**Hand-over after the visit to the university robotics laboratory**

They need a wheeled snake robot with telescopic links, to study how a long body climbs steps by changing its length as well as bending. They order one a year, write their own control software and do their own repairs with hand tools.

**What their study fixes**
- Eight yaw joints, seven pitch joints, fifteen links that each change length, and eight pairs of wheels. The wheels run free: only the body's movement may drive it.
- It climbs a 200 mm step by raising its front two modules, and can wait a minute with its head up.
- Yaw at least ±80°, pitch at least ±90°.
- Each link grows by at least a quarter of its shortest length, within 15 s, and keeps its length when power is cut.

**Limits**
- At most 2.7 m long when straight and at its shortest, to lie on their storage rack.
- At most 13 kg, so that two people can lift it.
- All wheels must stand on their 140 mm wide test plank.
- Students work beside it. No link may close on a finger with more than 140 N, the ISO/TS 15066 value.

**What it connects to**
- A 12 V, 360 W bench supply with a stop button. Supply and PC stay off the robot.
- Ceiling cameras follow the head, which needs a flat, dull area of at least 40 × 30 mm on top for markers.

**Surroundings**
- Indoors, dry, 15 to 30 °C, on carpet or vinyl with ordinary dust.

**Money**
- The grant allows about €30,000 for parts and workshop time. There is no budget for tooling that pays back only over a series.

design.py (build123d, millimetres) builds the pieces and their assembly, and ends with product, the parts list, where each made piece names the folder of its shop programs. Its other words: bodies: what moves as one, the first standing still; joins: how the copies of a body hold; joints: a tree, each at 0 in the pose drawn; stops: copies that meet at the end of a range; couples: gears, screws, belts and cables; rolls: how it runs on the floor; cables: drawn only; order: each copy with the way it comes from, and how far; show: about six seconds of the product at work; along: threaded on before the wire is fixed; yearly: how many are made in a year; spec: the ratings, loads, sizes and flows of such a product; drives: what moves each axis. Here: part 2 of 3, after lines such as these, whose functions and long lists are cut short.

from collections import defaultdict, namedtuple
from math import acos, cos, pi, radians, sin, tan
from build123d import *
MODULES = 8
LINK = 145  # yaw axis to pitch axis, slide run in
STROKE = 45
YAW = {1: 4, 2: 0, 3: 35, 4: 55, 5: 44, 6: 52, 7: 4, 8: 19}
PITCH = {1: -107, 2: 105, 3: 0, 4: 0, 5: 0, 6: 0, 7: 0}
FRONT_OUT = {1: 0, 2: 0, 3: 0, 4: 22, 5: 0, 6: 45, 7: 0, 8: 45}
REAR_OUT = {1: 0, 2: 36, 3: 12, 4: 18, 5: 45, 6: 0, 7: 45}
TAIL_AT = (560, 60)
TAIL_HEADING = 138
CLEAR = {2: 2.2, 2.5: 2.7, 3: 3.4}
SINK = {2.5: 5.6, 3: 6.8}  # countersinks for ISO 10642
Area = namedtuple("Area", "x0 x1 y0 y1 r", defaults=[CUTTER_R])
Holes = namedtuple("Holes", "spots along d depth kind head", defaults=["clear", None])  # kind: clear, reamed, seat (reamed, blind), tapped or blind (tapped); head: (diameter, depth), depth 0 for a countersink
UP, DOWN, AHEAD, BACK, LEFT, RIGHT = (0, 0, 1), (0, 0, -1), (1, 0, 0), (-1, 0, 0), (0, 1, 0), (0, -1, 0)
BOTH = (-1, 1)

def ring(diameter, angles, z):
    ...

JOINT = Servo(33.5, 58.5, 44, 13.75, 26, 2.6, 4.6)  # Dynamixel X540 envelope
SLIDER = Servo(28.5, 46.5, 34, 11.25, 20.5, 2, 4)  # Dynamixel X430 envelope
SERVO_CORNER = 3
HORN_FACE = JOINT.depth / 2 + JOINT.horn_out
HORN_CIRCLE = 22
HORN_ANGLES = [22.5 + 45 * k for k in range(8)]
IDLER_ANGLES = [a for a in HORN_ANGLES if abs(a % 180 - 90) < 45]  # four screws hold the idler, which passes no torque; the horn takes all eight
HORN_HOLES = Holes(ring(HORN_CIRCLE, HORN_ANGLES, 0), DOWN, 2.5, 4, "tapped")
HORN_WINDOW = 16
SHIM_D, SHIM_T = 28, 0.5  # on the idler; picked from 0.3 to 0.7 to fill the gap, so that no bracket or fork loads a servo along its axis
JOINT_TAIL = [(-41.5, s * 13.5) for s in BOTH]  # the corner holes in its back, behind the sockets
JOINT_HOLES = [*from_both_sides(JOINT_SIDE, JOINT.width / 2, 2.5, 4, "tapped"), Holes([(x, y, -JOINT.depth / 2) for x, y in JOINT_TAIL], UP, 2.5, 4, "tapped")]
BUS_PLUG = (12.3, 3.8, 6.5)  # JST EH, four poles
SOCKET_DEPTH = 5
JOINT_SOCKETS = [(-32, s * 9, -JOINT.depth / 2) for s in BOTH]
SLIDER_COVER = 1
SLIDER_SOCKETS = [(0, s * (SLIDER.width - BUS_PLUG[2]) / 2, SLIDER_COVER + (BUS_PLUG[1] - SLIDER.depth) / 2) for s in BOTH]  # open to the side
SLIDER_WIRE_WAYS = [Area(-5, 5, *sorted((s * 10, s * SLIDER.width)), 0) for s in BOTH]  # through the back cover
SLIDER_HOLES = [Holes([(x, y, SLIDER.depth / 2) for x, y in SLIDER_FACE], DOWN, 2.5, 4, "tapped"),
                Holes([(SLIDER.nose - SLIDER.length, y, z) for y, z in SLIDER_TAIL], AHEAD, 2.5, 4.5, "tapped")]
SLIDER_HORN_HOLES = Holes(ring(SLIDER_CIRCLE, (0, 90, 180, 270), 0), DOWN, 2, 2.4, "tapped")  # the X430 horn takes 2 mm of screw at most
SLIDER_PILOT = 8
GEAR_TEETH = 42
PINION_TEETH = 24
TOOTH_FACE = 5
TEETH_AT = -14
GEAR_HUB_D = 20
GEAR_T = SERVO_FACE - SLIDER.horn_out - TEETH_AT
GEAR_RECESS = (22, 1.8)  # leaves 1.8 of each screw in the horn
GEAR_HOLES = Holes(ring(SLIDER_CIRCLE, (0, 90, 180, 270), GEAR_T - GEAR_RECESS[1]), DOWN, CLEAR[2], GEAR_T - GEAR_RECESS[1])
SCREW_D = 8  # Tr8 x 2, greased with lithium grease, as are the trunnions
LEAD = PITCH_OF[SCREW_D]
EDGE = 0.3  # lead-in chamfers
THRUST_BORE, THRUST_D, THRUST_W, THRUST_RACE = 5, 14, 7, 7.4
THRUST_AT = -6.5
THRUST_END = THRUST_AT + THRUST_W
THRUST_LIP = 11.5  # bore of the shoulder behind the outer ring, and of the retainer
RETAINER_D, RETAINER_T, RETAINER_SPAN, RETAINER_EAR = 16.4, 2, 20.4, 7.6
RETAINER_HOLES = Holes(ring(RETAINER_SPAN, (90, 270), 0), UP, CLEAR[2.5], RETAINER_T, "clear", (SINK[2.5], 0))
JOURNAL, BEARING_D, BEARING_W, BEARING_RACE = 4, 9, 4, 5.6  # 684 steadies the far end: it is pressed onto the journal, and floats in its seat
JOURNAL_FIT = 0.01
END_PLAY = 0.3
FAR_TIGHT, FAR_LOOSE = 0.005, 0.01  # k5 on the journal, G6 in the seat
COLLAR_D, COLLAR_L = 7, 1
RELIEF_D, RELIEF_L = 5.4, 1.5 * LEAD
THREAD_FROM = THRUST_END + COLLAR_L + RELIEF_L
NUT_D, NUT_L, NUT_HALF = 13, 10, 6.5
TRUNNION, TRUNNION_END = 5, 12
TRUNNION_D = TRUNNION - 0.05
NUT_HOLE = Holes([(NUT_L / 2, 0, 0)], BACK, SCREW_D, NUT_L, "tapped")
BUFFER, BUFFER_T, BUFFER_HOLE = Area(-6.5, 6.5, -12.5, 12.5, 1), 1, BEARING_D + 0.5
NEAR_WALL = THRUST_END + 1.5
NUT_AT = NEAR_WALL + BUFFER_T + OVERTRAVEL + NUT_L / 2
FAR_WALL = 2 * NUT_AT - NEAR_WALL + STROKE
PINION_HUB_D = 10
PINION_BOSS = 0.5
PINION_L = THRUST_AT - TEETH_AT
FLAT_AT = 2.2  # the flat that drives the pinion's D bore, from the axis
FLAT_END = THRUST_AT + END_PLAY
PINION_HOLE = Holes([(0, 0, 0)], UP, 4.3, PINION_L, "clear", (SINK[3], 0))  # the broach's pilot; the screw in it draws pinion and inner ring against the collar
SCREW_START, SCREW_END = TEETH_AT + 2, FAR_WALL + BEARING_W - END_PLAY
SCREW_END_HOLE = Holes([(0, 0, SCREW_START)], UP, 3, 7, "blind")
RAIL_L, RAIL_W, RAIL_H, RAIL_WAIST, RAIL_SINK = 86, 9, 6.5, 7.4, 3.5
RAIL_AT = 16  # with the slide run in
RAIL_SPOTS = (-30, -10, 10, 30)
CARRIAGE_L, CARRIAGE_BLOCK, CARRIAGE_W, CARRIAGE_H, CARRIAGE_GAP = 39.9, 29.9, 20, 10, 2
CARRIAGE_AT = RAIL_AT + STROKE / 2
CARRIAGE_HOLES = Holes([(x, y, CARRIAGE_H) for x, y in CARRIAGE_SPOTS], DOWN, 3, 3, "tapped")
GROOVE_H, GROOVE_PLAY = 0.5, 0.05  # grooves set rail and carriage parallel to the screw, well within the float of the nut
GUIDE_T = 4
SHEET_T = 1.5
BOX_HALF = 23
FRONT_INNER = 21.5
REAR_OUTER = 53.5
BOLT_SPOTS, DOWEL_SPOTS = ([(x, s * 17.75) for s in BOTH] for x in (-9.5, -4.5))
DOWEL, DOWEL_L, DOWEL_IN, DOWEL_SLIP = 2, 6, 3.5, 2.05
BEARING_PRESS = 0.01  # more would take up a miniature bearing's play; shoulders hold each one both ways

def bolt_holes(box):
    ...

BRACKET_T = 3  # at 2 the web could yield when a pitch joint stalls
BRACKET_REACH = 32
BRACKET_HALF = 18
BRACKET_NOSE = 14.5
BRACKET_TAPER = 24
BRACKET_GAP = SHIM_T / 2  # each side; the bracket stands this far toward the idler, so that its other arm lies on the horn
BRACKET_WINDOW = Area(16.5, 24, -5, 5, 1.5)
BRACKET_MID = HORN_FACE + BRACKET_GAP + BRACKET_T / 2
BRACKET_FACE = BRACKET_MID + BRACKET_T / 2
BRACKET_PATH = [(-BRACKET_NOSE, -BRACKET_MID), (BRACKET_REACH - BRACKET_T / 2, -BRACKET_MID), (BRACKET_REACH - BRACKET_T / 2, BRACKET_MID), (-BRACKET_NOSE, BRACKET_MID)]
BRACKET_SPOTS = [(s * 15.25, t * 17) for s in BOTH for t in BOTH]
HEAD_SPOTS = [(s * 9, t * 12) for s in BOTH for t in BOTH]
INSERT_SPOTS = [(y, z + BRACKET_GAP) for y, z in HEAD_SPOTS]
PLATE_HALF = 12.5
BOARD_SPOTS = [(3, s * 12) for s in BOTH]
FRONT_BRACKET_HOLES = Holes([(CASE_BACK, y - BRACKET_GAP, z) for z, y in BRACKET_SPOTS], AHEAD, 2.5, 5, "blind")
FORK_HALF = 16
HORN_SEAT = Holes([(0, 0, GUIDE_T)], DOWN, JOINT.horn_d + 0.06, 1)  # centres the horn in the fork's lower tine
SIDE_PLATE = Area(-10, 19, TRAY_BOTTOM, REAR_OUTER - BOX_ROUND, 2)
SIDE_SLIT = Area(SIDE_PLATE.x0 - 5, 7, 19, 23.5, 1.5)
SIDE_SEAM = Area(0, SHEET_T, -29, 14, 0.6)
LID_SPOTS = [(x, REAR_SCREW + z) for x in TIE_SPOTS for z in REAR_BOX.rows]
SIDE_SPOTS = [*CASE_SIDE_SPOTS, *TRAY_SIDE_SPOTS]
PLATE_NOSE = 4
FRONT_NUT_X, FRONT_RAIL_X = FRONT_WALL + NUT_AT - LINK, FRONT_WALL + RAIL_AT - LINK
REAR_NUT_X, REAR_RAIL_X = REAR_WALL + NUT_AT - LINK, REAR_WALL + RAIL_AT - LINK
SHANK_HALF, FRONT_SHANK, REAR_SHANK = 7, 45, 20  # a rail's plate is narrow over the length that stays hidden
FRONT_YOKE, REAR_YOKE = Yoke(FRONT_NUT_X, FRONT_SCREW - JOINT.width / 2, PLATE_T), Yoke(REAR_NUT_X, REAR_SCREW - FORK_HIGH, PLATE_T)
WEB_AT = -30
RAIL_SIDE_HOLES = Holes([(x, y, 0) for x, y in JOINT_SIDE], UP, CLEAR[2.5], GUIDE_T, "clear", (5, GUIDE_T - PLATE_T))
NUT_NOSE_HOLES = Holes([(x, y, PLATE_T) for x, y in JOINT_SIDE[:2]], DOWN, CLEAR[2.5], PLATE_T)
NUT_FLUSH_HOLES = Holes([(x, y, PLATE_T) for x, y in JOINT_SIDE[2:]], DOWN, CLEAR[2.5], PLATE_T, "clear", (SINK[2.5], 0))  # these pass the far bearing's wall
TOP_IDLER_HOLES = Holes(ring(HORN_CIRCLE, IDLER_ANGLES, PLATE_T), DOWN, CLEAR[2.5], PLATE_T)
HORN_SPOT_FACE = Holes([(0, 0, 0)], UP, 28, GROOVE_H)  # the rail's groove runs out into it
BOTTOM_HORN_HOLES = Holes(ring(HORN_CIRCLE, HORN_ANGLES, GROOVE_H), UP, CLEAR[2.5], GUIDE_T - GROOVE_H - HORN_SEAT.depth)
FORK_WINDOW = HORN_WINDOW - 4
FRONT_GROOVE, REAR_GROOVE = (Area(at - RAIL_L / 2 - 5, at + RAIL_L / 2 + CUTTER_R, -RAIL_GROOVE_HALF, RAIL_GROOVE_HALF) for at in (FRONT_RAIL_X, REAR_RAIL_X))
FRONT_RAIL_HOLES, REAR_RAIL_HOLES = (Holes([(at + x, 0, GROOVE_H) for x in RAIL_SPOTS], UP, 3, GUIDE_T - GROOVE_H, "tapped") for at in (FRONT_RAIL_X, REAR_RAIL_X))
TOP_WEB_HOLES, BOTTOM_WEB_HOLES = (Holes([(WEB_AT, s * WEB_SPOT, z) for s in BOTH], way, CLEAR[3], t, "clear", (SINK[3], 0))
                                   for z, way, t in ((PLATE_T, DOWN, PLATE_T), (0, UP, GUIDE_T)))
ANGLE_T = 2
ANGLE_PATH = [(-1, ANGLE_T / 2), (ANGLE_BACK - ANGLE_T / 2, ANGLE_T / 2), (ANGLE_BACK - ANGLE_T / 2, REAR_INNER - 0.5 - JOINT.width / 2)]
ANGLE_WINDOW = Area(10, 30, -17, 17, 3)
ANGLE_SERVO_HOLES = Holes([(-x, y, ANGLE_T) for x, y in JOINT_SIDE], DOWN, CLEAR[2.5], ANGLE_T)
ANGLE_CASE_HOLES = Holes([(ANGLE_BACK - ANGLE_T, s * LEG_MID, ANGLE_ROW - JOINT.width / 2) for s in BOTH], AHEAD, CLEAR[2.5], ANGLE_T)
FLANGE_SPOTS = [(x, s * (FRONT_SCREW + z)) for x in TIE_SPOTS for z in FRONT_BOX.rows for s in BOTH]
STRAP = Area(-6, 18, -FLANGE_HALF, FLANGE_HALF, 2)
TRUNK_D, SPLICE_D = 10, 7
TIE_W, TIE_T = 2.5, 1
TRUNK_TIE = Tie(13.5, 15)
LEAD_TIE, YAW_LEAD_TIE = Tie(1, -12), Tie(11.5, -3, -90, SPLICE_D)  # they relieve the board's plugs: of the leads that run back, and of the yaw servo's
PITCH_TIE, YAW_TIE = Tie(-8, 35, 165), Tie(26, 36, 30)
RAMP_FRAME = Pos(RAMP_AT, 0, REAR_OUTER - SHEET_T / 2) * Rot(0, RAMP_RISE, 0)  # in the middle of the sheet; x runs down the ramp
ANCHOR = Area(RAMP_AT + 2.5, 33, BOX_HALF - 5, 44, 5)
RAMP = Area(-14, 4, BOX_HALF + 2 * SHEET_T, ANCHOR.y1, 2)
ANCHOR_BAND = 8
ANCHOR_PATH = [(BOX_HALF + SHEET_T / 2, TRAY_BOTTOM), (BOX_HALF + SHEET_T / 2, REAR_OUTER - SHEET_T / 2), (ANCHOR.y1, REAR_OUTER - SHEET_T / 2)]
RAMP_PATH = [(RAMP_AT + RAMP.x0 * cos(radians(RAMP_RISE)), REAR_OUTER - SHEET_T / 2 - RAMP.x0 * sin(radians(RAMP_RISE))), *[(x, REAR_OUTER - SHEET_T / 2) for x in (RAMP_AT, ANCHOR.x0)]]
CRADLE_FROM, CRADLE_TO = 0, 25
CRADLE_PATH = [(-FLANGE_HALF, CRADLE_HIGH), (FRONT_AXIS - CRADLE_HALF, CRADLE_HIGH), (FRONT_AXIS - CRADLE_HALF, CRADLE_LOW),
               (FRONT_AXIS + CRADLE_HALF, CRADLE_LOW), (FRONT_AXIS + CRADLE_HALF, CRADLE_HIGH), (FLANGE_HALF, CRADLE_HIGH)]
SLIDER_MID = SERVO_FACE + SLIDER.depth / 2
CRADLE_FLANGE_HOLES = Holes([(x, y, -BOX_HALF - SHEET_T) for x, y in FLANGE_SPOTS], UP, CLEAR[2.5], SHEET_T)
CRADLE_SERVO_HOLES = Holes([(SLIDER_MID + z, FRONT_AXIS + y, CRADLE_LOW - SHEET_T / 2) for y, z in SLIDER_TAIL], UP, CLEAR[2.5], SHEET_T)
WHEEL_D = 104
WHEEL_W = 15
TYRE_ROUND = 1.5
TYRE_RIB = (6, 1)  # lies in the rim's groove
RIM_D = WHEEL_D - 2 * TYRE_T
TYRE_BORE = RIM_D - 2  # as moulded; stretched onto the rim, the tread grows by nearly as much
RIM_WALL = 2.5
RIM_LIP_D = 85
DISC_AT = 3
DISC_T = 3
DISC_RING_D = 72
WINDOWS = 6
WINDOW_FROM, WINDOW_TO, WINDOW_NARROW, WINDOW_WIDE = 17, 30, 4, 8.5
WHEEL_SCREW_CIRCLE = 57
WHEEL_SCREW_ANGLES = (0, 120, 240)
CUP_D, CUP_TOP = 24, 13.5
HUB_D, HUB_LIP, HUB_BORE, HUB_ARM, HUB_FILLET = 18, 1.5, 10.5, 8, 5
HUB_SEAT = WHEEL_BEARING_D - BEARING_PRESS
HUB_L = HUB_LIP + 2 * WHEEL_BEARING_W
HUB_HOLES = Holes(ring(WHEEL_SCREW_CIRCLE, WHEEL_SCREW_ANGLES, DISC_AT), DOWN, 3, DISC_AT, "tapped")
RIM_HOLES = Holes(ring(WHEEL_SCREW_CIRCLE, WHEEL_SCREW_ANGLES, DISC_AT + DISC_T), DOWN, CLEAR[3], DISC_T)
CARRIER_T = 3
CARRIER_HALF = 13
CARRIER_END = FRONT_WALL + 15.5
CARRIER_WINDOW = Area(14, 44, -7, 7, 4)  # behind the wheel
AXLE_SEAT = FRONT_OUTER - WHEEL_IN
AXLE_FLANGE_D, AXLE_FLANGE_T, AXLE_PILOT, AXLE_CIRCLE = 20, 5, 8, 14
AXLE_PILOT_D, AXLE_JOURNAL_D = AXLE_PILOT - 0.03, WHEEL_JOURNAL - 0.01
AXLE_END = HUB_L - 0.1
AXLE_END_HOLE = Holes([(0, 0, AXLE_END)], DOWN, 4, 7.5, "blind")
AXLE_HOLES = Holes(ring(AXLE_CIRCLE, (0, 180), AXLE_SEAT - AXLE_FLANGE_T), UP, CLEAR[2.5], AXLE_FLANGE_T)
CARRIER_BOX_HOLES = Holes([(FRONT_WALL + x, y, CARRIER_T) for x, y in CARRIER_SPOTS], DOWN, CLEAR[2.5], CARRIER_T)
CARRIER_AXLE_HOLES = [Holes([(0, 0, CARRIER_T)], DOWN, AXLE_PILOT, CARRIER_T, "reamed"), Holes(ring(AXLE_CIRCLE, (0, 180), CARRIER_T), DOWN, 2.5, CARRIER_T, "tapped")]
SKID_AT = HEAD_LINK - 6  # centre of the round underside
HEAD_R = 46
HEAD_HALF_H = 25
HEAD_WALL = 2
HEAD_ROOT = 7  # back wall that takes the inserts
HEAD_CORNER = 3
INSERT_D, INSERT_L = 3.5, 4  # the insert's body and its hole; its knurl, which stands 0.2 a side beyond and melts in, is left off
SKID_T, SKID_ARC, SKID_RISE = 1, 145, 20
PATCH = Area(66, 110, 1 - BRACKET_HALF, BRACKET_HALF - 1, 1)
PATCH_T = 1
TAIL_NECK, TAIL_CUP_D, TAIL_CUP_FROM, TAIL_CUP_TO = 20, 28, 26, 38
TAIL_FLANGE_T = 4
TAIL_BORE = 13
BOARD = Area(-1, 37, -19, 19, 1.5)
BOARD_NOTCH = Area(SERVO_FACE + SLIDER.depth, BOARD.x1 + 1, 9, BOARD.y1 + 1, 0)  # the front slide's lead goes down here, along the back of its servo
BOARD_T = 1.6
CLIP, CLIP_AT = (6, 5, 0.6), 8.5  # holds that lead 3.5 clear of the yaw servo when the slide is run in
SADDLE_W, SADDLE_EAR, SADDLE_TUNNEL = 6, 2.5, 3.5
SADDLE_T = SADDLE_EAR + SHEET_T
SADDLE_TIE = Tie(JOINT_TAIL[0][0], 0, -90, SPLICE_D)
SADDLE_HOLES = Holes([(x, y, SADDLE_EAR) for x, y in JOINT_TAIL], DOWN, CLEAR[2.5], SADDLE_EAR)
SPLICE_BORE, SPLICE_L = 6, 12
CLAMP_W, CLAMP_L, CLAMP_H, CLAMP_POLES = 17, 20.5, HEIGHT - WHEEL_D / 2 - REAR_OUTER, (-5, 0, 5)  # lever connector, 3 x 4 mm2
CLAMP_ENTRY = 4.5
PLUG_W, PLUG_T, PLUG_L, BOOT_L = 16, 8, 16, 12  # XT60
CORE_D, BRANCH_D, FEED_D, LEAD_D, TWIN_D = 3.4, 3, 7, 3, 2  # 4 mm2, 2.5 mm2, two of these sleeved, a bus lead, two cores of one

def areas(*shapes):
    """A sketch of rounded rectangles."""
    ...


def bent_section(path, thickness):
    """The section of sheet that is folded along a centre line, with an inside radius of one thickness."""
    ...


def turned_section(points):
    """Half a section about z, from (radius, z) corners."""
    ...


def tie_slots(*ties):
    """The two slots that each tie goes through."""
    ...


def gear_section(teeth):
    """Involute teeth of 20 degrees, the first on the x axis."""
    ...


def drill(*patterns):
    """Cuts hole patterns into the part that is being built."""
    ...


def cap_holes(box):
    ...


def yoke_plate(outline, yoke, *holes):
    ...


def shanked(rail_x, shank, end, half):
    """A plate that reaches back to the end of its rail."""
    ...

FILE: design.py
def rail_plate_outline():
    return shanked(FRONT_RAIL_X, FRONT_SHANK, PLATE_NOSE, PLATE_HALF)


def make_rail_plate():
    with BuildPart() as plate:
        extrude(rail_plate_outline(), GUIDE_T, dir=UP)
        extrude(areas(FRONT_GROOVE), GROOVE_H, mode=Mode.SUBTRACT)
        drill(RAIL_SIDE_HOLES, FRONT_RAIL_HOLES)
    return plate.part


def nut_plate_outline():
    with BuildSketch() as outline:
        add(areas(Area(FRONT_NUT_X - NUT_L / 2, PLATE_NOSE, -PLATE_HALF, PLATE_HALF, 0)))
        fillet(outline.vertices().group_by(Axis.X)[-1], 2)
    return outline.sketch


def make_nut_plate():
    return yoke_plate(nut_plate_outline(), FRONT_YOKE, NUT_NOSE_HOLES, NUT_FLUSH_HOLES)


def tine_outline(tail):
    with BuildSketch() as outline:
        add(areas(Area(tail, 0, -FORK_HALF, FORK_HALF, 2), Area(tail / 2, 0, -FORK_HALF, FORK_HALF, 0)))
        Circle(FORK_HALF)
        Circle(FORK_WINDOW / 2, mode=Mode.SUBTRACT)
    return outline.sketch


def make_fork_top():
    return yoke_plate(tine_outline(REAR_NUT_X - NUT_L / 2), REAR_YOKE, TOP_IDLER_HOLES, TOP_WEB_HOLES)


def fork_bottom_outline():
    with BuildSketch() as outline:
        add([tine_outline(REAR_RAIL_X), shanked(REAR_RAIL_X, REAR_SHANK, WEB_AT, FORK_HALF)])
    return outline.sketch


def make_fork_bottom():
    with BuildPart() as plate:
        extrude(fork_bottom_outline(), GUIDE_T, dir=UP)
        extrude(areas(REAR_GROOVE), GROOVE_H, mode=Mode.SUBTRACT)
        drill(HORN_SEAT, HORN_SPOT_FACE, BOTTOM_HORN_HOLES, REAR_RAIL_HOLES, BOTTOM_WEB_HOLES)
    return plate.part


def make_idler_shim():
    with BuildPart() as shim:
        with BuildSketch():
            Circle(SHIM_D / 2)
            Circle(HORN_WINDOW / 2, mode=Mode.SUBTRACT)
            with Locations(*ring(HORN_CIRCLE, IDLER_ANGLES, 0)):
                Circle(CLEAR[2.5] / 2, mode=Mode.SUBTRACT)
        extrude(amount=SHIM_T)
    return shim.part


def side_outline(*shapes):
    with BuildSketch() as outline:
        add(areas(*shapes))
        add(areas(SIDE_SLIT, SIDE_SEAM), mode=Mode.SUBTRACT)
        with Locations(*SIDE_SPOTS, *LID_SPOTS):
            Circle(CLEAR[2.5] / 2, mode=Mode.SUBTRACT)
    return outline.sketch


def make_side_plate():
    with BuildPart() as plate:
        extrude(side_outline(SIDE_PLATE), SHEET_T, dir=UP)
    return plate.part


def anchor_side(top):
    """Beside the ramp it ends under the fold."""
    band = ANCHOR._replace(y0=REAR_OUTER - ANCHOR_BAND, y1=top, r=2)
    return side_outline(SIDE_PLATE._replace(y1=REAR_OUTER - 2 * SHEET_T - 0.5), band)


def anchor_shelf():
    with BuildSketch() as shelf:
        add(areas(ANCHOR, ANCHOR._replace(x1=ANCHOR.x0 + ANCHOR.r, r=0)))
        add(tie_slots(YAW_TIE), mode=Mode.SUBTRACT)
    return shelf.sketch


def anchor_ramp():
    with BuildSketch() as ramp:
        add(areas(RAMP, RAMP._replace(x0=0, r=0)))
        add(tie_slots(PITCH_TIE), mode=Mode.SUBTRACT)
    return ramp.sketch


def make_anchor_plate():
    """The right side plate, with the shelf and the ramp that the trunk is tied to."""
    with BuildPart(mode=Mode.PRIVATE) as ramp:
        extrude(Plane.XZ.offset(-RAMP.y0) * bent_section(RAMP_PATH, SHEET_T), RAMP.y1 - RAMP.y0, dir=LEFT)
        extrude(RAMP_FRAME * anchor_ramp(), 2 * SHEET_T, both=True, mode=Mode.INTERSECT)
    with BuildPart() as plate:
        extrude(Plane.YZ.offset(SIDE_PLATE.x0) * bent_section(ANCHOR_PATH, SHEET_T), ANCHOR.x1 - SIDE_PLATE.x0, dir=AHEAD)
        extrude(Plane.XZ * anchor_side(REAR_OUTER + 5), ANCHOR.y1, dir=LEFT, mode=Mode.INTERSECT)
        extrude(Plane.XY.offset(REAR_OUTER) * (areas(ANCHOR._replace(y0=RAMP.y0, r=0)) - anchor_shelf()), SHEET_T, dir=DOWN, mode=Mode.SUBTRACT)
        add(ramp.part)
    return plate.part


def make_strap():
    with BuildPart() as strap:
        with BuildSketch():
            add(areas(STRAP))
            add(tie_slots(TRUNK_TIE, LEAD_TIE, YAW_LEAD_TIE), mode=Mode.SUBTRACT)
            with Locations(*FLANGE_SPOTS):
                Circle(CLEAR[2.5] / 2, mode=Mode.SUBTRACT)
        extrude(amount=SHEET_T)
    return strap.part


def make_servo_cradle():
    with BuildPart() as cradle:
        extrude(Plane.YZ.offset(CRADLE_FROM) * bent_section(CRADLE_PATH, SHEET_T), CRADLE_TO - CRADLE_FROM, dir=AHEAD)
        drill(CRADLE_FLANGE_HOLES, CRADLE_SERVO_HOLES)
    return cradle.part


def make_servo_angle():
    with BuildPart() as angle:
        extrude(Plane.XZ * bent_section(ANGLE_PATH, ANGLE_T), BOX_HALF, both=True)
        extrude(areas(ANGLE_WINDOW), ANGLE_T, mode=Mode.SUBTRACT)
        drill(ANGLE_SERVO_HOLES, ANGLE_CASE_HOLES)
    return angle.part


def bracket_arm():
    """The outline of a bracket's arm: round about the horn, widening to the web."""
    touch = acos(BRACKET_NOSE / Vector(BRACKET_TAPER, BRACKET_HALF).length) + radians(Vector(BRACKET_TAPER, BRACKET_HALF).get_angle(Vector(1, 0)))
    x, y = BRACKET_NOSE * cos(touch), BRACKET_NOSE * sin(touch)
    with BuildSketch() as arm:
        with BuildLine():
            Polyline((x, -y), (BRACKET_TAPER, -BRACKET_HALF), (BRACKET_REACH, -BRACKET_HALF), (BRACKET_REACH, BRACKET_HALF), (BRACKET_TAPER, BRACKET_HALF), (x, y))
            ThreePointArc((x, y), (-BRACKET_NOSE, 0), (x, -y))
        make_face()
        Circle(HORN_WINDOW / 2, mode=Mode.SUBTRACT)
        add(areas(BRACKET_WINDOW), mode=Mode.SUBTRACT)
        with Locations(*ring(HORN_CIRCLE, HORN_ANGLES, 0)):
            Circle(CLEAR[2.5] / 2, mode=Mode.SUBTRACT)
    return arm.sketch


def web_holes(spots):
    return Holes([(BRACKET_REACH - BRACKET_T, y, z) for y, z in spots], AHEAD, CLEAR[2.5], BRACKET_T)


def make_joint_bracket():
    with BuildPart() as bracket:
        extrude(Plane.XZ * bent_section([(x - (x < 0), z) for x, z in BRACKET_PATH], BRACKET_T), BRACKET_HALF, both=True)
        extrude(bracket_arm(), BRACKET_MID + BRACKET_T, both=True, mode=Mode.INTERSECT)
        drill(web_holes(BRACKET_SPOTS + HEAD_SPOTS))
    return bracket.part


def make_axle_carrier():
    with BuildPart() as carrier:
        with BuildSketch():
            add(areas(Area(0, CARRIER_END, -CARRIER_HALF, CARRIER_HALF, 2), Area(0, CARRIER_END / 2, -CARRIER_HALF, CARRIER_HALF, 0)))
            Circle(CARRIER_HALF)
            add(areas(CARRIER_WINDOW), mode=Mode.SUBTRACT)
        extrude(amount=CARRIER_T)
        drill(CARRIER_BOX_HOLES, *CARRIER_AXLE_HOLES)
    return carrier.part


# ================================================================ feed screw, nuts and gears
def feed_screw_ends():
    """The driven end, from its face to the collar, and the far end, from its face to the thread."""
    near, far, collar, root, thread = (THRUST_BORE - JOURNAL_FIT) / 2, (JOURNAL + FAR_TIGHT) / 2, COLLAR_D / 2, RELIEF_D / 2, SCREW_D / 2
    shoulder = FAR_WALL - END_PLAY
    return ([(near - EDGE, SCREW_START), (near, SCREW_START + EDGE), (near, THRUST_END), (collar, THRUST_END), (collar, THRUST_END + COLLAR_L)],
            [(far - EDGE, SCREW_END), (far, SCREW_END - EDGE), (far, shoulder), (root, shoulder), (thread, shoulder - thread + root)])


def make_feed_screw():
    near, far = feed_screw_ends()
    relief = [(RELIEF_D / 2, THRUST_END + COLLAR_L), (RELIEF_D / 2, THREAD_FROM), (SCREW_D / 2, THREAD_FROM)]
    with BuildPart() as screw:
        revolve(turned_section([(0, SCREW_START), *near, *relief, *far[::-1], (0, SCREW_END)]), Axis.Z)
        with Locations((FLAT_AT, 0, SCREW_START)):
            Box(THRUST_BORE, THRUST_BORE, FLAT_END - SCREW_START, align=(Align.MIN, Align.CENTER, Align.MIN), mode=Mode.SUBTRACT)
        drill(SCREW_END_HOLE)
    return screw.part


def trunnion_section(side):
    pin = TRUNNION_D / 2
    return [(r, side * z) for r, z in ((pin - EDGE, TRUNNION_END), (pin, TRUNNION_END - EDGE), (pin, NUT_HALF), (NUT_D / 2, NUT_HALF))]


def make_feed_nut():
    """Its two trunnions, along z, stand opposite each other on the axis of its thread."""
    with BuildPart() as nut:
        revolve(turned_section([(0, -TRUNNION_END), *trunnion_section(-1), *trunnion_section(1)[::-1], (0, TRUNNION_END)]), Axis.Z)
        Box(NUT_L, 2 * NUT_D, 4 * TRUNNION_END, mode=Mode.INTERSECT)
        drill(NUT_HOLE)
    return nut.part


def make_bearing_retainer():
    with BuildPart() as retainer:
        with BuildSketch():
            Circle(RETAINER_D / 2)
            SlotCenterToCenter(RETAINER_SPAN, RETAINER_EAR, rotation=90)
            Circle(THRUST_LIP / 2, mode=Mode.SUBTRACT)
        extrude(amount=RETAINER_T)
        drill(RETAINER_HOLES)
    return retainer.part


def make_buffer():
    with BuildPart() as buffer:
        with BuildSketch():
            add(areas(BUFFER))
            Circle(BUFFER_HOLE / 2, mode=Mode.SUBTRACT)
        extrude(amount=BUFFER_T)
    return buffer.part


def make_drive_gear():
    with BuildPart() as gear:
        Cylinder(GEAR_HUB_D / 2, GEAR_T - TOOTH_FACE, align=(Align.CENTER, Align.CENTER, Align.MIN))
        extrude(Plane.XY.offset(GEAR_T - TOOTH_FACE) * gear_section(GEAR_TEETH), TOOTH_FACE, dir=UP)
        drill(Holes([(0, 0, GEAR_T)], DOWN, SLIDER_PILOT, GEAR_T, "reamed", GEAR_RECESS), GEAR_HOLES)
    return gear.part


def make_pinion():
    hub, boss = PINION_HUB_D / 2, COLLAR_D / 2
    with BuildPart() as pinion:
        extrude(gear_section(PINION_TEETH), TOOTH_FACE, dir=UP)
        revolve(turned_section([(0, TOOTH_FACE), (hub, TOOTH_FACE), (hub, PINION_L - PINION_BOSS), (boss, PINION_L - PINION_BOSS), (boss, PINION_L), (0, PINION_L)]), Axis.Z)
        with BuildSketch():
            Circle(THRUST_BORE / 2)
            add(areas(Area(FLAT_AT + JOURNAL_FIT, THRUST_BORE, -THRUST_BORE, THRUST_BORE, 0)), mode=Mode.SUBTRACT)
        extrude(amount=PINION_L, mode=Mode.SUBTRACT)
        drill(PINION_HOLE)
    return pinion.part


# ================================================================ wheel
def stub_axle_section():
    flange, pilot, journal, back = AXLE_FLANGE_D / 2, AXLE_PILOT_D / 2, AXLE_JOURNAL_D / 2, AXLE_SEAT - AXLE_FLANGE_T
    return [(0, back), (flange, back), (flange, AXLE_SEAT - EDGE), (flange - EDGE, AXLE_SEAT), (pilot, AXLE_SEAT), (pilot, HUB_LIP - EDGE), (pilot - EDGE, HUB_LIP),
            (journal, HUB_LIP), (journal, AXLE_END - EDGE), (journal - EDGE, AXLE_END), (0, AXLE_END)]


def make_stub_axle():
    with BuildPart() as axle:
        revolve(turned_section(stub_axle_section()), Axis.Z)
        drill(AXLE_END_HOLE, AXLE_HOLES)
    return axle.part


def hub_star():
    with BuildSketch() as star:
        with PolarLocations(WHEEL_SCREW_CIRCLE / 4, len(WHEEL_SCREW_ANGLES)):
            SlotCenterToCenter(WHEEL_SCREW_CIRCLE / 2, HUB_ARM)
        Circle(HUB_D / 2 + 1)
        fillet([v for v in star.vertices() if Vector(v).length < HUB_D], HUB_FILLET)
    return star.sketch


def make_wheel_hub():
    with BuildPart() as hub:
        extrude(hub_star(), DISC_AT, dir=UP)
        Cylinder(HUB_D / 2, HUB_L, align=(Align.CENTER, Align.CENTER, Align.MIN))
        drill(Holes([(0, 0, HUB_L)], DOWN, HUB_BORE, HUB_L, "clear", (HUB_SEAT, HUB_L - HUB_LIP)), HUB_HOLES)
        chamfer(hub.edges().group_by(Axis.Z)[-1].sort_by(SortBy.RADIUS)[0], EDGE)
    return hub.part


def make_wheel_rim():
    outer, inner, lip, cup, hub, top = RIM_D / 2, RIM_D / 2 - RIM_WALL, RIM_LIP_D / 2, CUP_D / 2, HUB_D / 2 + 0.15, DISC_AT + DISC_T
    rib_from, rib_to, groove = (WHEEL_W - TYRE_RIB[0]) / 2, (WHEEL_W + TYRE_RIB[0]) / 2, RIM_D / 2 - TYRE_RIB[1]
    with BuildPart() as rim:
        revolve(turned_section([(hub, DISC_AT), (DISC_RING_D / 2, DISC_AT), (DISC_RING_D / 2, 1), (DISC_RING_D / 2 + 2, 1), (DISC_RING_D / 2 + 2, DISC_AT), (inner, DISC_AT), (inner, 0),
                                (outer, 0), (outer, rib_from), (groove, rib_from), (groove, rib_to), (outer, rib_to), (outer, WHEEL_W), (lip, WHEEL_W), (lip, WHEEL_W - 1.5),
                                (inner, WHEEL_W - 3), (inner, top - 1), (DISC_RING_D / 2 - 1, top - 1), (DISC_RING_D / 2 - 2, top), (cup + 2, top), (cup - 1, CUP_TOP),
                                (HUB_BORE / 2, CUP_TOP), (HUB_BORE / 2, HUB_L + 0.2), (hub, HUB_L + 0.2)]), Axis.Z)
        with BuildSketch(mode=Mode.PRIVATE) as window:
            Polygon((WINDOW_FROM, -WINDOW_NARROW), (WINDOW_TO, -WINDOW_WIDE), (WINDOW_TO, WINDOW_WIDE), (WINDOW_FROM, WINDOW_NARROW), align=None)
            fillet(window.vertices(), 3)
        with BuildSketch():
            with PolarLocations(0, WINDOWS, start_angle=180 / WINDOWS):
                add(window.sketch)
        extrude(amount=WHEEL_W, mode=Mode.SUBTRACT)
        drill(RIM_HOLES)
    return rim.part


def make_tyre():
    with BuildPart() as tyre:
        with BuildSketch(Plane.XZ) as section:
            add(areas(Area(TYRE_BORE / 2, WHEEL_D / 2, 0, WHEEL_W, 0)))
            fillet(section.vertices().group_by(Axis.X)[-1], TYRE_ROUND)
            add(areas(Area(TYRE_BORE / 2 - TYRE_RIB[1], RIM_D / 2, (WHEEL_W - TYRE_RIB[0]) / 2, (WHEEL_W + TYRE_RIB[0]) / 2, 0)))
        revolve(axis=Axis.Z)
    return tyre.part


# ================================================================ head and tail
def head_side(inset, back):
    """The head seen from the side: a bar that ends in a round skid."""
    r, half = HEAD_R - inset, HEAD_HALF_H - inset
    with BuildSketch(Plane.XZ) as side:
        with Locations((SKID_AT, 0)):
            Circle(r)
        add(areas(Area(back, SKID_AT + r, 0, HEAD_R, 0)), mode=Mode.SUBTRACT)
        add(areas(Area(back, SKID_AT + r, 0, half, 0), Area(back, SKID_AT, -half, 0, 0)))
        fillet(side.vertices().group_by(Axis.Y)[-1].sort_by(Axis.X)[-1], HEAD_CORNER)
    return side.sketch

def make_head():
    with BuildPart() as head:
        extrude(head_side(0, BRACKET_REACH), BRACKET_HALF, both=True)
        extrude(head_side(HEAD_WALL, BRACKET_REACH + HEAD_ROOT), BRACKET_HALF - HEAD_WALL, both=True, mode=Mode.SUBTRACT)
        extrude(Plane.YZ.offset(BRACKET_REACH) * areas(Area(-13, 13, -6, 6)), HEAD_ROOT, mode=Mode.SUBTRACT)  # lets the powder out
        drill(Holes([(BRACKET_REACH, y, z) for y, z in INSERT_SPOTS], AHEAD, INSERT_D, HEAD_ROOT))
    return head.part


def make_skid_strip():
    r = HEAD_R + SKID_T / 2
    with BuildPart() as strip:
        with BuildSketch(Plane.XZ):
            with BuildLine():
                Line((r, SKID_RISE), (r, 0))
                CenterArc((0, 0), r, 0, -SKID_ARC)
            trace(line_width=SKID_T)
        extrude(amount=BRACKET_HALF, both=True)
    return strip.part


def make_marker_patch():
    with BuildPart() as patch:
        extrude(areas(PATCH), PATCH_T)
    return patch.part


def make_tail_block():
    """Closes the last gear case; its cups cover the flanges of the last two axles."""
    neck, cup, seat = TAIL_NECK / 2, TAIL_CUP_D / 2, AXLE_FLANGE_D / 2 + 0.2
    with BuildPart() as block:
        extrude(Plane.YZ.offset(BRACKET_REACH) * areas(Area(-FRONT_INNER, FRONT_INNER, -FRONT_INNER + 2, FRONT_INNER - 2)), -TAIL_FLANGE_T)
        extrude(Plane.YZ * areas(Area(-neck, neck, 1 - neck, neck - 1)), BRACKET_REACH - TAIL_FLANGE_T / 2)
        with BuildSketch():
            Polygon((0, 0), (neck, 0), (neck, TAIL_CUP_FROM - 4), (cup, TAIL_CUP_FROM), (cup, TAIL_CUP_TO), (seat, TAIL_CUP_TO), (seat, TAIL_CUP_FROM + 4), (0, TAIL_CUP_FROM + 4), align=None)
            mirror(about=Plane.XZ)
        revolve(axis=Axis.Y)
        drill(Holes([(BRACKET_REACH, y, z) for _, y, z in FRONT_BRACKET_HOLES.spots], BACK, CLEAR[2.5] + 0.2, TAIL_FLANGE_T),
              Holes([(0, TAIL_CUP_TO, 0)], RIGHT, TAIL_BORE, 2 * TAIL_CUP_TO), Holes([(BRACKET_REACH, 0, 0)], BACK, TAIL_BORE - 1, BRACKET_REACH))
    return block.part


def make_lead_saddle():
    """On z = 0, the servo's back; the tie goes through the tunnel under its middle."""
    with BuildPart() as saddle:
        with BuildSketch():
            with Locations((SADDLE_TIE.at, 0)):
                SlotCenterToCenter(2 * JOINT_TAIL[1][1], SADDLE_W, rotation=90)
        extrude(amount=SADDLE_EAR)
        with Locations((SADDLE_TIE.at, 0, 0)):
            Box(SADDLE_W, SPLICE_L, SADDLE_T, align=(Align.CENTER, Align.CENTER, Align.MIN))
            Box(SADDLE_W, SADDLE_TUNNEL, SADDLE_EAR, align=(Align.CENTER, Align.CENTER, Align.MIN), mode=Mode.SUBTRACT)
        drill(SADDLE_HOLES)
    return saddle.part


def board_outline():
    with BuildSketch() as outline:
        add(areas(BOARD._replace(r=0)))
        add(areas(BOARD_NOTCH), mode=Mode.SUBTRACT)
        fillet(outline.vertices(), BOARD.r)
    return outline.sketch


def make_distribution_board():
    with BuildPart() as board:
        extrude(board_outline(), BOARD_T, dir=UP)
        drill(Holes([(x, y, 0) for x, y in BOARD_SPOTS], UP, CLEAR[2.5], BOARD_T))
    return board.part


# ================================================================ bought parts
def servo_case(servo, horn_sides, holes, *sockets):
    plan = Area(servo.nose - servo.length, servo.nose, -servo.width / 2, servo.width / 2, SERVO_CORNER)
    with BuildPart() as case:
        extrude(areas(plan), servo.depth / 2, both=True)
        for side in BOTH:  # the seams of its front and back covers
            with BuildSketch(Plane.XY.offset(side * (servo.depth / 2 - 7))):
                add(areas(plan))
                add(areas(Area(plan.x0 + 0.3, plan.x1 - 0.3, plan.y0 + 0.3, plan.y1 - 0.3, SERVO_CORNER - 0.3)), mode=Mode.SUBTRACT)
            extrude(amount=0.2, both=True, mode=Mode.SUBTRACT)
        for shapes, start, depth in sockets:  # measured from the back
            extrude(Plane.XY.offset(start - servo.depth / 2) * areas(*shapes), depth, mode=Mode.SUBTRACT)
        sunk = servo.horn_t - servo.horn_out + 0.2
        drill(*[Holes([(0, 0, s * servo.depth / 2)], (0, 0, -s), 8.05, sunk + 5, "clear", (servo.horn_d + 0.4, sunk)) for s in horn_sides], *holes)
    return case.part


def servo_disc(servo, holes, pilot=0, bore=0):
    """A horn or idler on its stub of shaft; its face lies on z = 0."""
    with BuildPart() as disc:
        Cylinder(servo.horn_d / 2, servo.horn_t, align=(Align.CENTER, Align.CENTER, Align.MAX))
        chamfer(disc.edges().sort_by(Axis.Z)[-1], EDGE)
        Cylinder(4, servo.horn_t + 5, align=(Align.CENTER, Align.CENTER, Align.MAX))
        if pilot:
            Cylinder(pilot / 2 - 0.02, 2, align=(Align.CENTER, Align.CENTER, Align.MIN))
        drill(holes, *[Holes([(0, 0, 0)], DOWN, bore, servo.horn_t)] * bool(bore))
    return disc.part


def make_joint_servo_case():
    long, wide, _ = (size / 2 for size in BUS_PLUG)
    return servo_case(JOINT, BOTH, JOINT_HOLES, ([Area(x - long, x + long, y - wide, y + wide, 0) for x, y, _ in JOINT_SOCKETS], 0, SOCKET_DEPTH))


def make_joint_servo_horn():
    return servo_disc(JOINT, HORN_HOLES)


def make_joint_servo_idler():
    return servo_disc(JOINT, HORN_HOLES, bore=6)


def make_slide_servo_case():
    long, _, high = (size / 2 for size in BUS_PLUG)
    return servo_case(SLIDER, (1,), SLIDER_HOLES, ([Area(x - long, x + long, y - high, y + high, 0) for x, y, _ in SLIDER_SOCKETS], SLIDER_COVER, BUS_PLUG[1]),
                      (SLIDER_WIRE_WAYS, 0, SLIDER_COVER))


def make_bus_plug():
    with BuildPart() as plug:
        Box(*BUS_PLUG)
        with Locations((0, BUS_PLUG[1] / 2, -BUS_PLUG[2] / 2)):
            Box(BUS_PLUG[0] - 3, 1.2, BUS_PLUG[2], mode=Mode.SUBTRACT)  # between its two keys
    return plug.part


def make_slide_servo_horn():
    return servo_disc(SLIDER, SLIDER_HORN_HOLES, pilot=SLIDER_PILOT)


def rail_section(play):
    w, n, h = RAIL_W / 2 + play, RAIL_WAIST / 2 + play, RAIL_H
    with BuildSketch(Plane.YZ) as section:
        Polygon((0, -play), (w, -play), (w, h * 0.45), (n, h * 0.58), (n, h * 0.68), (w, h * 0.8), (w, h + play), (0, h + play), align=None)
        mirror(about=Plane.YZ)
    return section.sketch


def make_rail():
    with BuildPart() as rail:
        extrude(rail_section(0), RAIL_L / 2, both=True)
        drill(Holes([(x, 0, RAIL_H) for x in RAIL_SPOTS], DOWN, 3.5, RAIL_H, "clear", (6, RAIL_SINK)))
    return rail.part


def make_carriage():
    with BuildPart() as carriage:
        with Locations((0, 0, CARRIAGE_GAP)):
            Box(CARRIAGE_BLOCK, CARRIAGE_W, CARRIAGE_H - CARRIAGE_GAP, align=(Align.CENTER, Align.CENTER, Align.MIN))
            Box(CARRIAGE_L, CARRIAGE_W - 0.6, CARRIAGE_H - CARRIAGE_GAP - 0.4, align=(Align.CENTER, Align.CENTER, Align.MIN))
        extrude(rail_section(0.15), CARRIAGE_L, both=True, mode=Mode.SUBTRACT)
        drill(CARRIAGE_HOLES)
    return carriage.part


def sleeve(bore, outside, length):
    """A bearing's ring, an insert or a foot, standing on z = 0."""
    with BuildPart() as part:
        with BuildSketch(Plane.XZ):
            add(areas(Area(bore / 2, outside / 2, *sorted((0, length)), 0)))
        revolve(axis=Axis.Z)
    return part.part


def make_dowel():
    with BuildPart() as dowel:
        Cylinder((DOWEL + BEARING_PRESS) / 2, DOWEL_L, align=(Align.CENTER, Align.CENTER, Align.MIN))
        chamfer(dowel.edges().filter_by(GeomType.CIRCLE), 0.2)
    return dowel.part


def make_lead_clip():
    """Stuck on by its back, at x = 0; the lead runs along z under its hook."""
    wide, high, wall = CLIP
    with BuildPart() as clip:
        with BuildSketch():
            add(areas(Area(0, LEAD_D + 2 * wall, -wide / 2, wide / 2, 0.5)))
            add(areas(Area(wall, wall + LEAD_D, wall - wide / 2, wide / 2 - wall, 0), Area(wall + 0.5, LEAD_D + wall - 0.5, -wide, 0, 0)), mode=Mode.SUBTRACT)
        extrude(amount=high / 2, both=True)
    return clip.part


HEADS = {("ISO7380", 2.5): (4.7, 1.4, 1.5), ("ISO7380", 3): (5.7, 1.65, 2), ("ISO7380", 4): (7.6, 2.2, 2.5), ("ISO4762", 2): (3.8, 2, 1.5),
         ("ISO4762", 2.5): (4.5, 2.5, 2), ("ISO4762", 3): (5.5, 3, 2.5), ("ISO10642", 2.5): (5.6, 0, 1.5), ("ISO10642", 3): (6.72, 0, 2)}  # diameter, height, key


def make_screw(standard, d, length):
    across, high, key = HEADS[standard, d]
    r, head, tip = d / 2, across / 2, 0.12 * d
    crown = {"ISO7380": [(r, 0), (head, 0), (head, 0.15 * high), (0.85 * head, 0.55 * high), (0.5 * head, high)], "ISO4762": [(r, 0), (head, 0), (head, high)],
             "ISO10642": [(r, r - head), (head, 0)]}[standard]
    with BuildPart() as screw:
        revolve(turned_section([(0, -length), (r - tip, -length), (r, tip - length), *crown, (0, high)]), Axis.Z)
        with BuildSketch(Plane.XY.offset(high)):
            RegularPolygon(key / 2, 6, major_radius=False)
        extrude(amount=-0.45 * d, mode=Mode.SUBTRACT)
    return screw.part


def lever_section():
    with BuildSketch(Plane.YZ) as section:
        Polygon((-7, CLAMP_H - 4), (CLAMP_L / 2, CLAMP_H - 6), (CLAMP_L / 2, CLAMP_H - 1.5), (CLAMP_L / 2 - 3, CLAMP_H), (-5, CLAMP_H), (-7, CLAMP_H - 1.5), align=None)
    return section.sketch


def make_connector_levers():
    with BuildPart() as levers:
        for x in CLAMP_POLES:
            extrude(Pos(x, 0, 0) * lever_section(), 2.2, both=True)
        with Locations((0, 0, CLAMP_H - 3.5)):
            Box(CLAMP_POLES[-1] * 2, 3, 2)
    return levers.part


def make_connector_body():
    with BuildPart() as body:
        extrude(areas(Area(-CLAMP_W / 2, CLAMP_W / 2, -CLAMP_L / 2, CLAMP_L / 2, 1)), CLAMP_H - 3)
        add(make_connector_levers(), mode=Mode.SUBTRACT)
        drill(Holes([(x, CLAMP_L / 2, CLAMP_ENTRY) for x in CLAMP_POLES], RIGHT, 4.2, 10))
    return body.part


def make_power_plug():
    with BuildPart() as plug:
        with BuildSketch() as section:
            Rectangle(PLUG_W, PLUG_T)
            chamfer(section.vertices().group_by(Axis.X)[-1], 2.5)  # the key
        extrude(amount=PLUG_L)
        drill(Holes([(s * 3.6, 0, 0) for s in BOTH], UP, 4.4, PLUG_L / 2))
    return plug.part


def make_plug_boot():
    with BuildPart() as boot:
        with BuildSketch():
            SlotOverall(PLUG_W - 2, PLUG_T - 1)
        with BuildSketch(Plane.XY.offset(BOOT_L)):
            SlotOverall(PLUG_W - 7, PLUG_T - 3)
        loft()
        with BuildSketch():
            SlotOverall(2 * CORE_D + 0.4, CORE_D + 0.4)
        extrude(amount=BOOT_L, mode=Mode.SUBTRACT)
    return boot.part


def make_cable_tie(bundle):
    """Closed round a bundle and the bridge that it lies on, whose top is z = 0."""
    r = bundle / 2
    with BuildPart() as tie:
        with BuildSketch(Plane.YZ):
            for grow, mode in ((TIE_T, Mode.ADD), (0, Mode.SUBTRACT)):
                with Locations((0, r)):
                    Circle(r + grow, mode=mode)
                add(areas(Area(-r - grow, r + grow, -SHEET_T - grow, r, 0)), mode=mode)
        extrude(amount=TIE_W / 2, both=True)
        with Locations((0, r + 2, r)):
            Box(4.5, 3.5, 4.5)
    return tie.part


# ================================================================ where everything stands
SCREWS = {  # name: standard, thread, length; the drives reverse, so every one goes in with medium thread lock
    "Button screw 4": ("ISO7380", 2.5, 4), "Button screw 5": ("ISO7380", 2.5, 5), "Button screw 6": ("ISO7380", 2.5, 6), "Button screw 8": ("ISO7380", 2.5, 8),
    "Wheel screw": ("ISO7380", 3, 6), "Axle screw": ("ISO7380", 4, 6), "Gear screw": ("ISO4762", 2, 10), "Tray screw": ("ISO4762", 2.5, 10),
    "Rail screw": ("ISO4762", 3, 6), "Housing screw": ("ISO4762", 3, 10), "Carriage screw": ("ISO10642", 3, 6), "Web screw": ("ISO10642", 3, 8), "Retainer screw": ("ISO10642", 2.5, 6),
    "Shaft screw, thread lock": ("ISO10642", 3, 8)}
places, bodies, joins, joints, couples, drives, stops, wheels = defaultdict(list), defaultdict(list), [], [], [], [], [], []
HALF_TURN, FLIP = Rot(0, 0, 180), Rot(180, 0, 0)
YAW_BACK, PITCH_BACK = Pos(0, 0, JOINT.depth / 2), Rot(90, 0, 0) * Pos(0, 0, JOINT.depth / 2)  # a joint servo's back, with its sockets: on top of a yaw servo, on the right of a pitch servo
STRAP_TOP, SHELF_TOP, RAMP_TOP = Pos(0, 0, BOX_HALF + SHEET_T), Pos(0, 0, REAR_OUTER), RAMP_FRAME * Pos(0, 0, SHEET_T / 2)

front, yaw, fork, rear = {MODULES: Pos(*TAIL_AT, WHEEL_D / 2) * Rot(0, 0, TAIL_HEADING)}, {}, {}, {}  # each link's frame: x toward the head
for i in range(MODULES, 0, -1):
    yaw[i] = front[i] * Pos(LINK + FRONT_OUT[i], 0, 0)
    fork[i - 1] = yaw[i] * Rot(0, 0, YAW[i])  # fork 0 is the head
    if i > 1:
        rear[i - 1] = fork[i - 1] * Pos(LINK + REAR_OUT[i - 1], 0, 0)
        front[i - 1] = rear[i - 1] * Rot(0, -PITCH[i - 1], 0)


def point(frame, at=(0, 0, 0)):
    return [round(v, 4) for v in (frame * Pos(*at)).position]


def way(frame, along):
    return [round(v, 7) for v in (frame * Pos(*along)).position - frame.position]


def put(piece, body, place):
    """Adds a copy of a piece to a body, and gives its name."""
    places[piece].append(place)
    bodies[body].append(name := f"{piece}-{len(places[piece])}")
    return name


def step(copies, frame=None, along=UP, travel=30):
    """One step of the assembly: the copies come from that side."""
    return {"put": [copies] if isinstance(copies, str) else copies, **({"from": way(frame, along), "travel": travel} if frame else {})}


def fasten(piece, body, frame, *patterns, travel=20):
    """A screw in each hole of the patterns, one step a pattern."""
    steps = []
    for holes in patterns:
        out, sunk = -Vector(holes.along), holes.head[1] or (holes.head[0] - SINK[SCREWS[piece][1]]) / 2 if holes.head else 0
        steps.append(step([put(piece, body, frame * Plane(Vector(spot) - out * sunk, z_dir=out).location) for spot in holes.spots], frame, out, travel))
    return steps


def group(name, steps, frame, along, travel):
    return [{"group": name, "steps": steps}, step(f"@{name}", frame, along, travel)]


def spinner(name, on, frame):
    joints.append({"name": name, "type": "hinge", "on": on, "moves": name, "at": point(frame), "axis": way(frame, UP)})


def axis(name, kind, behind, ahead, frame, along, limits, now, on_tail_side, by, rating):
    """A driven joint between the link behind it and the link ahead of it."""
    on, moves, sign = (ahead, behind, -1) if on_tail_side else (behind, ahead, 1)
    joints.append({"name": name, "type": kind, "on": on, "moves": moves, "at": point(frame), "axis": way(frame, Vector(along) * sign), "range": [v - now for v in limits]})
    drives.append({"joint": name, "by": by, **rating})


# A joint servo lifts two modules at most: 7 N m as they leave the floor, and 4.3 N m for up to 20 s, until the first wheels rest on the step and the links form a bridge.
# The rest of the body lies on its wheels. To wait with the head up, the raised link stands steeper than 76 degrees, where the rated torque holds it.
SERVO_RATING = {"rated": 2.1, "peak": 10.6, "speed": 180}  # a fifth of the stall torque lasts; 30 rpm without load
YAW_RATING = SERVO_RATING | {"peak": 2.5}  # a yaw servo runs in current-based position mode, under a limit in its EEPROM: 50 N on a finger 50 mm from its axis, and up to 98 N in a raised link, where the weight adds to it
# The gaps that the slides close are open, so no slide may push harder than a finger bears, 140 N, less the 26 N that an upright link carries. Its servo runs in current-based position mode, under a limit in its EEPROM that is set on a force gauge:
# 0.11 A over what the slide draws running free, about 0.18 A in all. That is 0.138 N m, and 0.079 N m at the screw: 114 N at a thread friction of 0.10 (fresh grease), 103 N at 0.12 and 81 N at 0.17.
# The PC reads each limit back before it turns the torque on, and backs a stalled slide off by 10 mm.
# The slides are homed once, lying on the floor, at half that force against their inner buffers. The encoder is absolute within one turn (3.5 mm), and the screw locks itself;
# the PC, which the stop button leaves on, stores the count of turns and restores it at each power-up.
SLIDE_RATING = {"rated": 81, "peak": 114, "speed": 4.5}  # 77 rpm without load x 42 / 24 x 2 mm


def plugged(frame, socket):
    return frame * Pos(*socket) * FLIP * Pos(0, 0, BUS_PLUG[2] / 2 - SOCKET_DEPTH)


def joint_servo(frame, case_body, horn_frame, horn_body):
    return [put("Joint servo case", case_body, frame), put("Joint servo horn", horn_body, horn_frame * Pos(0, 0, HORN_FACE)),
            put("Joint servo idler", horn_body, horn_frame * FLIP * Pos(0, 0, HORN_FACE)),
            *[put("Joint servo plug", case_body, plugged(frame, socket)) for socket in JOINT_SOCKETS]]


def close_bracket(body, frame, side):
    """The shim slides in from that side, between idler and arm; then the screws go into the horn, at the frame's -z, and into the idler."""
    return [step(put("Idler shim", body, frame * Pos(0, 0, HORN_FACE)), frame, side, 45),
            *[move for s, angles in ((-1, HORN_ANGLES), (1, IDLER_ANGLES))
              for move in fasten("Button screw 6", body, frame, Holes(ring(HORN_CIRCLE, angles, BRACKET_GAP + s * BRACKET_FACE), (0, 0, -s), 2.5, 0), travel=12)]]


def slide_drive(name, body, unit, servo_at, mesh, holes):
    """The slide servo on its gear case, and the gear on its horn."""
    servo = unit * Plane((SLIDER_MID, *servo_at), x_dir=UP, z_dir=BACK).location
    horn = servo * Pos(0, 0, SLIDER.depth / 2 + SLIDER.horn_out) * Rot(0, 0, mesh + 180 / GEAR_TEETH)
    by = [put("Slide servo case", body, servo), put("Slide servo horn", f"{name} gear", horn)]
    spinner(f"{name} gear", body, horn * FLIP)
    socket = servo * Plane(SLIDER_SOCKETS[1], x_dir=AHEAD, z_dir=LEFT).location
    return [step([*by, put("Slide servo plug", body, socket)], unit, AHEAD), *fasten("Button screw 8", body, unit, holes, travel=35), step(gear := put("Drive gear", f"{name} gear", horn), unit, BACK),
            *fasten("Gear screw", f"{name} gear", horn, GEAR_HOLES, travel=30)], by, gear


def dowelled(body, frame, box, case):
    """The two dowels in a gear case that set a housing true."""
    pins = [put("Dowel", body, frame * Pos(x, y, box.foot - DOWEL_IN)) for x, y in DOWEL_SPOTS]
    joins.extend([pin, case, "press"] for pin in pins)
    return step(pins, frame, UP, 15)


def screw_box(name, body, moving, frame, kind, box, out, gear, yoke):
    """A housing with its buffers, nut, feed screw, bearings and pinion; all that turns goes in from the back, but for the far bearing."""
    shaft, turning = frame * Rot(0, 90, 0), f"{name} screw"
    case = put(f"{kind} screw housing", body, frame)
    buffers = [put("Buffer", body, shaft * Pos(0, 0, at)) for at in (NEAR_WALL, FAR_WALL - BUFFER_T)]
    near, far = ([put(f"{bearing} outer ring", body, shaft * Pos(0, 0, at)), put(f"{bearing} inner ring", turning, shaft * Pos(0, 0, at))] for bearing, at in (("Thrust bearing", THRUST_AT), ("Screw bearing", FAR_WALL - END_PLAY)))
    retainer, wheel = shaft * Pos(0, 0, THRUST_AT - RETAINER_T), shaft * Pos(0, 0, TEETH_AT)
    pinion, screw, nut = put("Pinion", turning, wheel), put("Feed screw", turning, shaft), put("Feed nut", moving, frame * Pos(NUT_AT + out, 0, 0) * Rot(90, 0, 0))
    spinner(turning, body, shaft)
    joins.extend([[far[1], screw, "press"], *[[buffer, case, "glue"] for buffer in buffers]])
    couples.extend([{"follows": turning, "drive": name, "ratio": -360 / LEAD, "between": [screw, nut]},
                    {"follows": f"{name} gear", "drive": turning, "ratio": -PINION_TEETH / GEAR_TEETH, "between": [gear, pinion]}])
    stops.extend({"joint": name, "at": end - out, "between": [yoke, buffer]} for end, buffer in zip((0, STROKE), buffers))  # they meet OVERTRAVEL past these limits
    return [step(case), step(buffers, frame, DOWN), step(nut, frame, DOWN), step(screw, frame, BACK, 85), step(near, frame, BACK, 20),
            step(put("Bearing retainer", body, retainer), frame, BACK, 15), *fasten("Retainer screw", body, retainer, RETAINER_HOLES), step(pinion, frame, BACK, 15),
            *fasten("Shaft screw, thread lock", turning, wheel, PINION_HOLE), step(far, frame, AHEAD, 15)]


def covered(body, frame, piece, cap, box):
    """Bolts a housing down, and closes it. Gives the steps and the cover."""
    bolts, lid = fasten("Housing screw", body, frame, bolt_holes(box), travel=35), put(piece, body, frame)
    return [*bolts, step(lid, frame, UP), step(put(cap, body, frame), frame, AHEAD, 16), *fasten("Button screw 5", body, frame, *cap_holes(box))], lid


def in_tie(frame, tie):
    """In the middle of the bundle that a tie holds; x runs along the bundle."""
    return frame * Pos(tie.at, tie.side, tie.d / 2) * Rot(0, 0, tie.turn)


def tied(body, frame, tie, *on):
    copy = put("Cable tie" if tie.d == TRUNK_D else "Small cable tie", body, in_tie(frame, tie) * Pos(0, 0, -tie.d / 2))
    joins.extend([copy, held, "tie"] for held in on)
    return {"put": [copy], "in_place": "tied"}


def saddled(body, back):
    """The saddle on a joint servo's back, and the lead's splices tied to it."""
    seat, saddle = back * Pos(0, 0, SADDLE_T), put("Lead saddle", body, back)
    splice = put("Splice sleeve", body, in_tie(seat, SADDLE_TIE) * Rot(0, 90, 0) * Pos(0, 0, -SPLICE_L / 2))
    return [step(saddle, back, UP, 15), *fasten("Button screw 6", body, back, SADDLE_HOLES), step(splice, back, UP, 15), tied(body, seat, SADDLE_TIE, saddle, splice)]


def guide(body, moving, plate, at, out, *holes):
    """The rail in the groove under its plate. The carriage is pushed aside for the screws that lie under it: the rail's own, and those in these holes of the plate."""
    bed = plate * Pos(at, 0, GROOVE_H) * FLIP
    rail, carriage = put("Rail", moving, bed), put("Carriage", body, bed * Pos(CARRIAGE_AT - RAIL_AT - out, 0, 0))
    hind, fore = (fasten("Rail screw", moving, bed, Holes([(x, 0, RAIL_H) for x in spots], DOWN, 3, 0, "clear", (6, RAIL_SINK)), travel=25) for spots in (RAIL_SPOTS[:2], RAIL_SPOTS[2:]))
    steps = [step([rail, carriage], bed, UP)]
    for moves, parked in ((hind, 0), (fore + fasten("Button screw 6", moving, plate, *holes), STROKE)):
        steps += [{**move, "aside": {carriage: way(bed, (out - parked, 0, 0))}} if parked != out else move for move in moves]
    return steps


def connector(body, frame, on):
    copies = [put("Connector body", body, frame), put("Connector levers", body, frame)]
    joins.append([copies[0], on, "glue"])  # double-sided acrylic tape
    return step(copies, frame, UP)
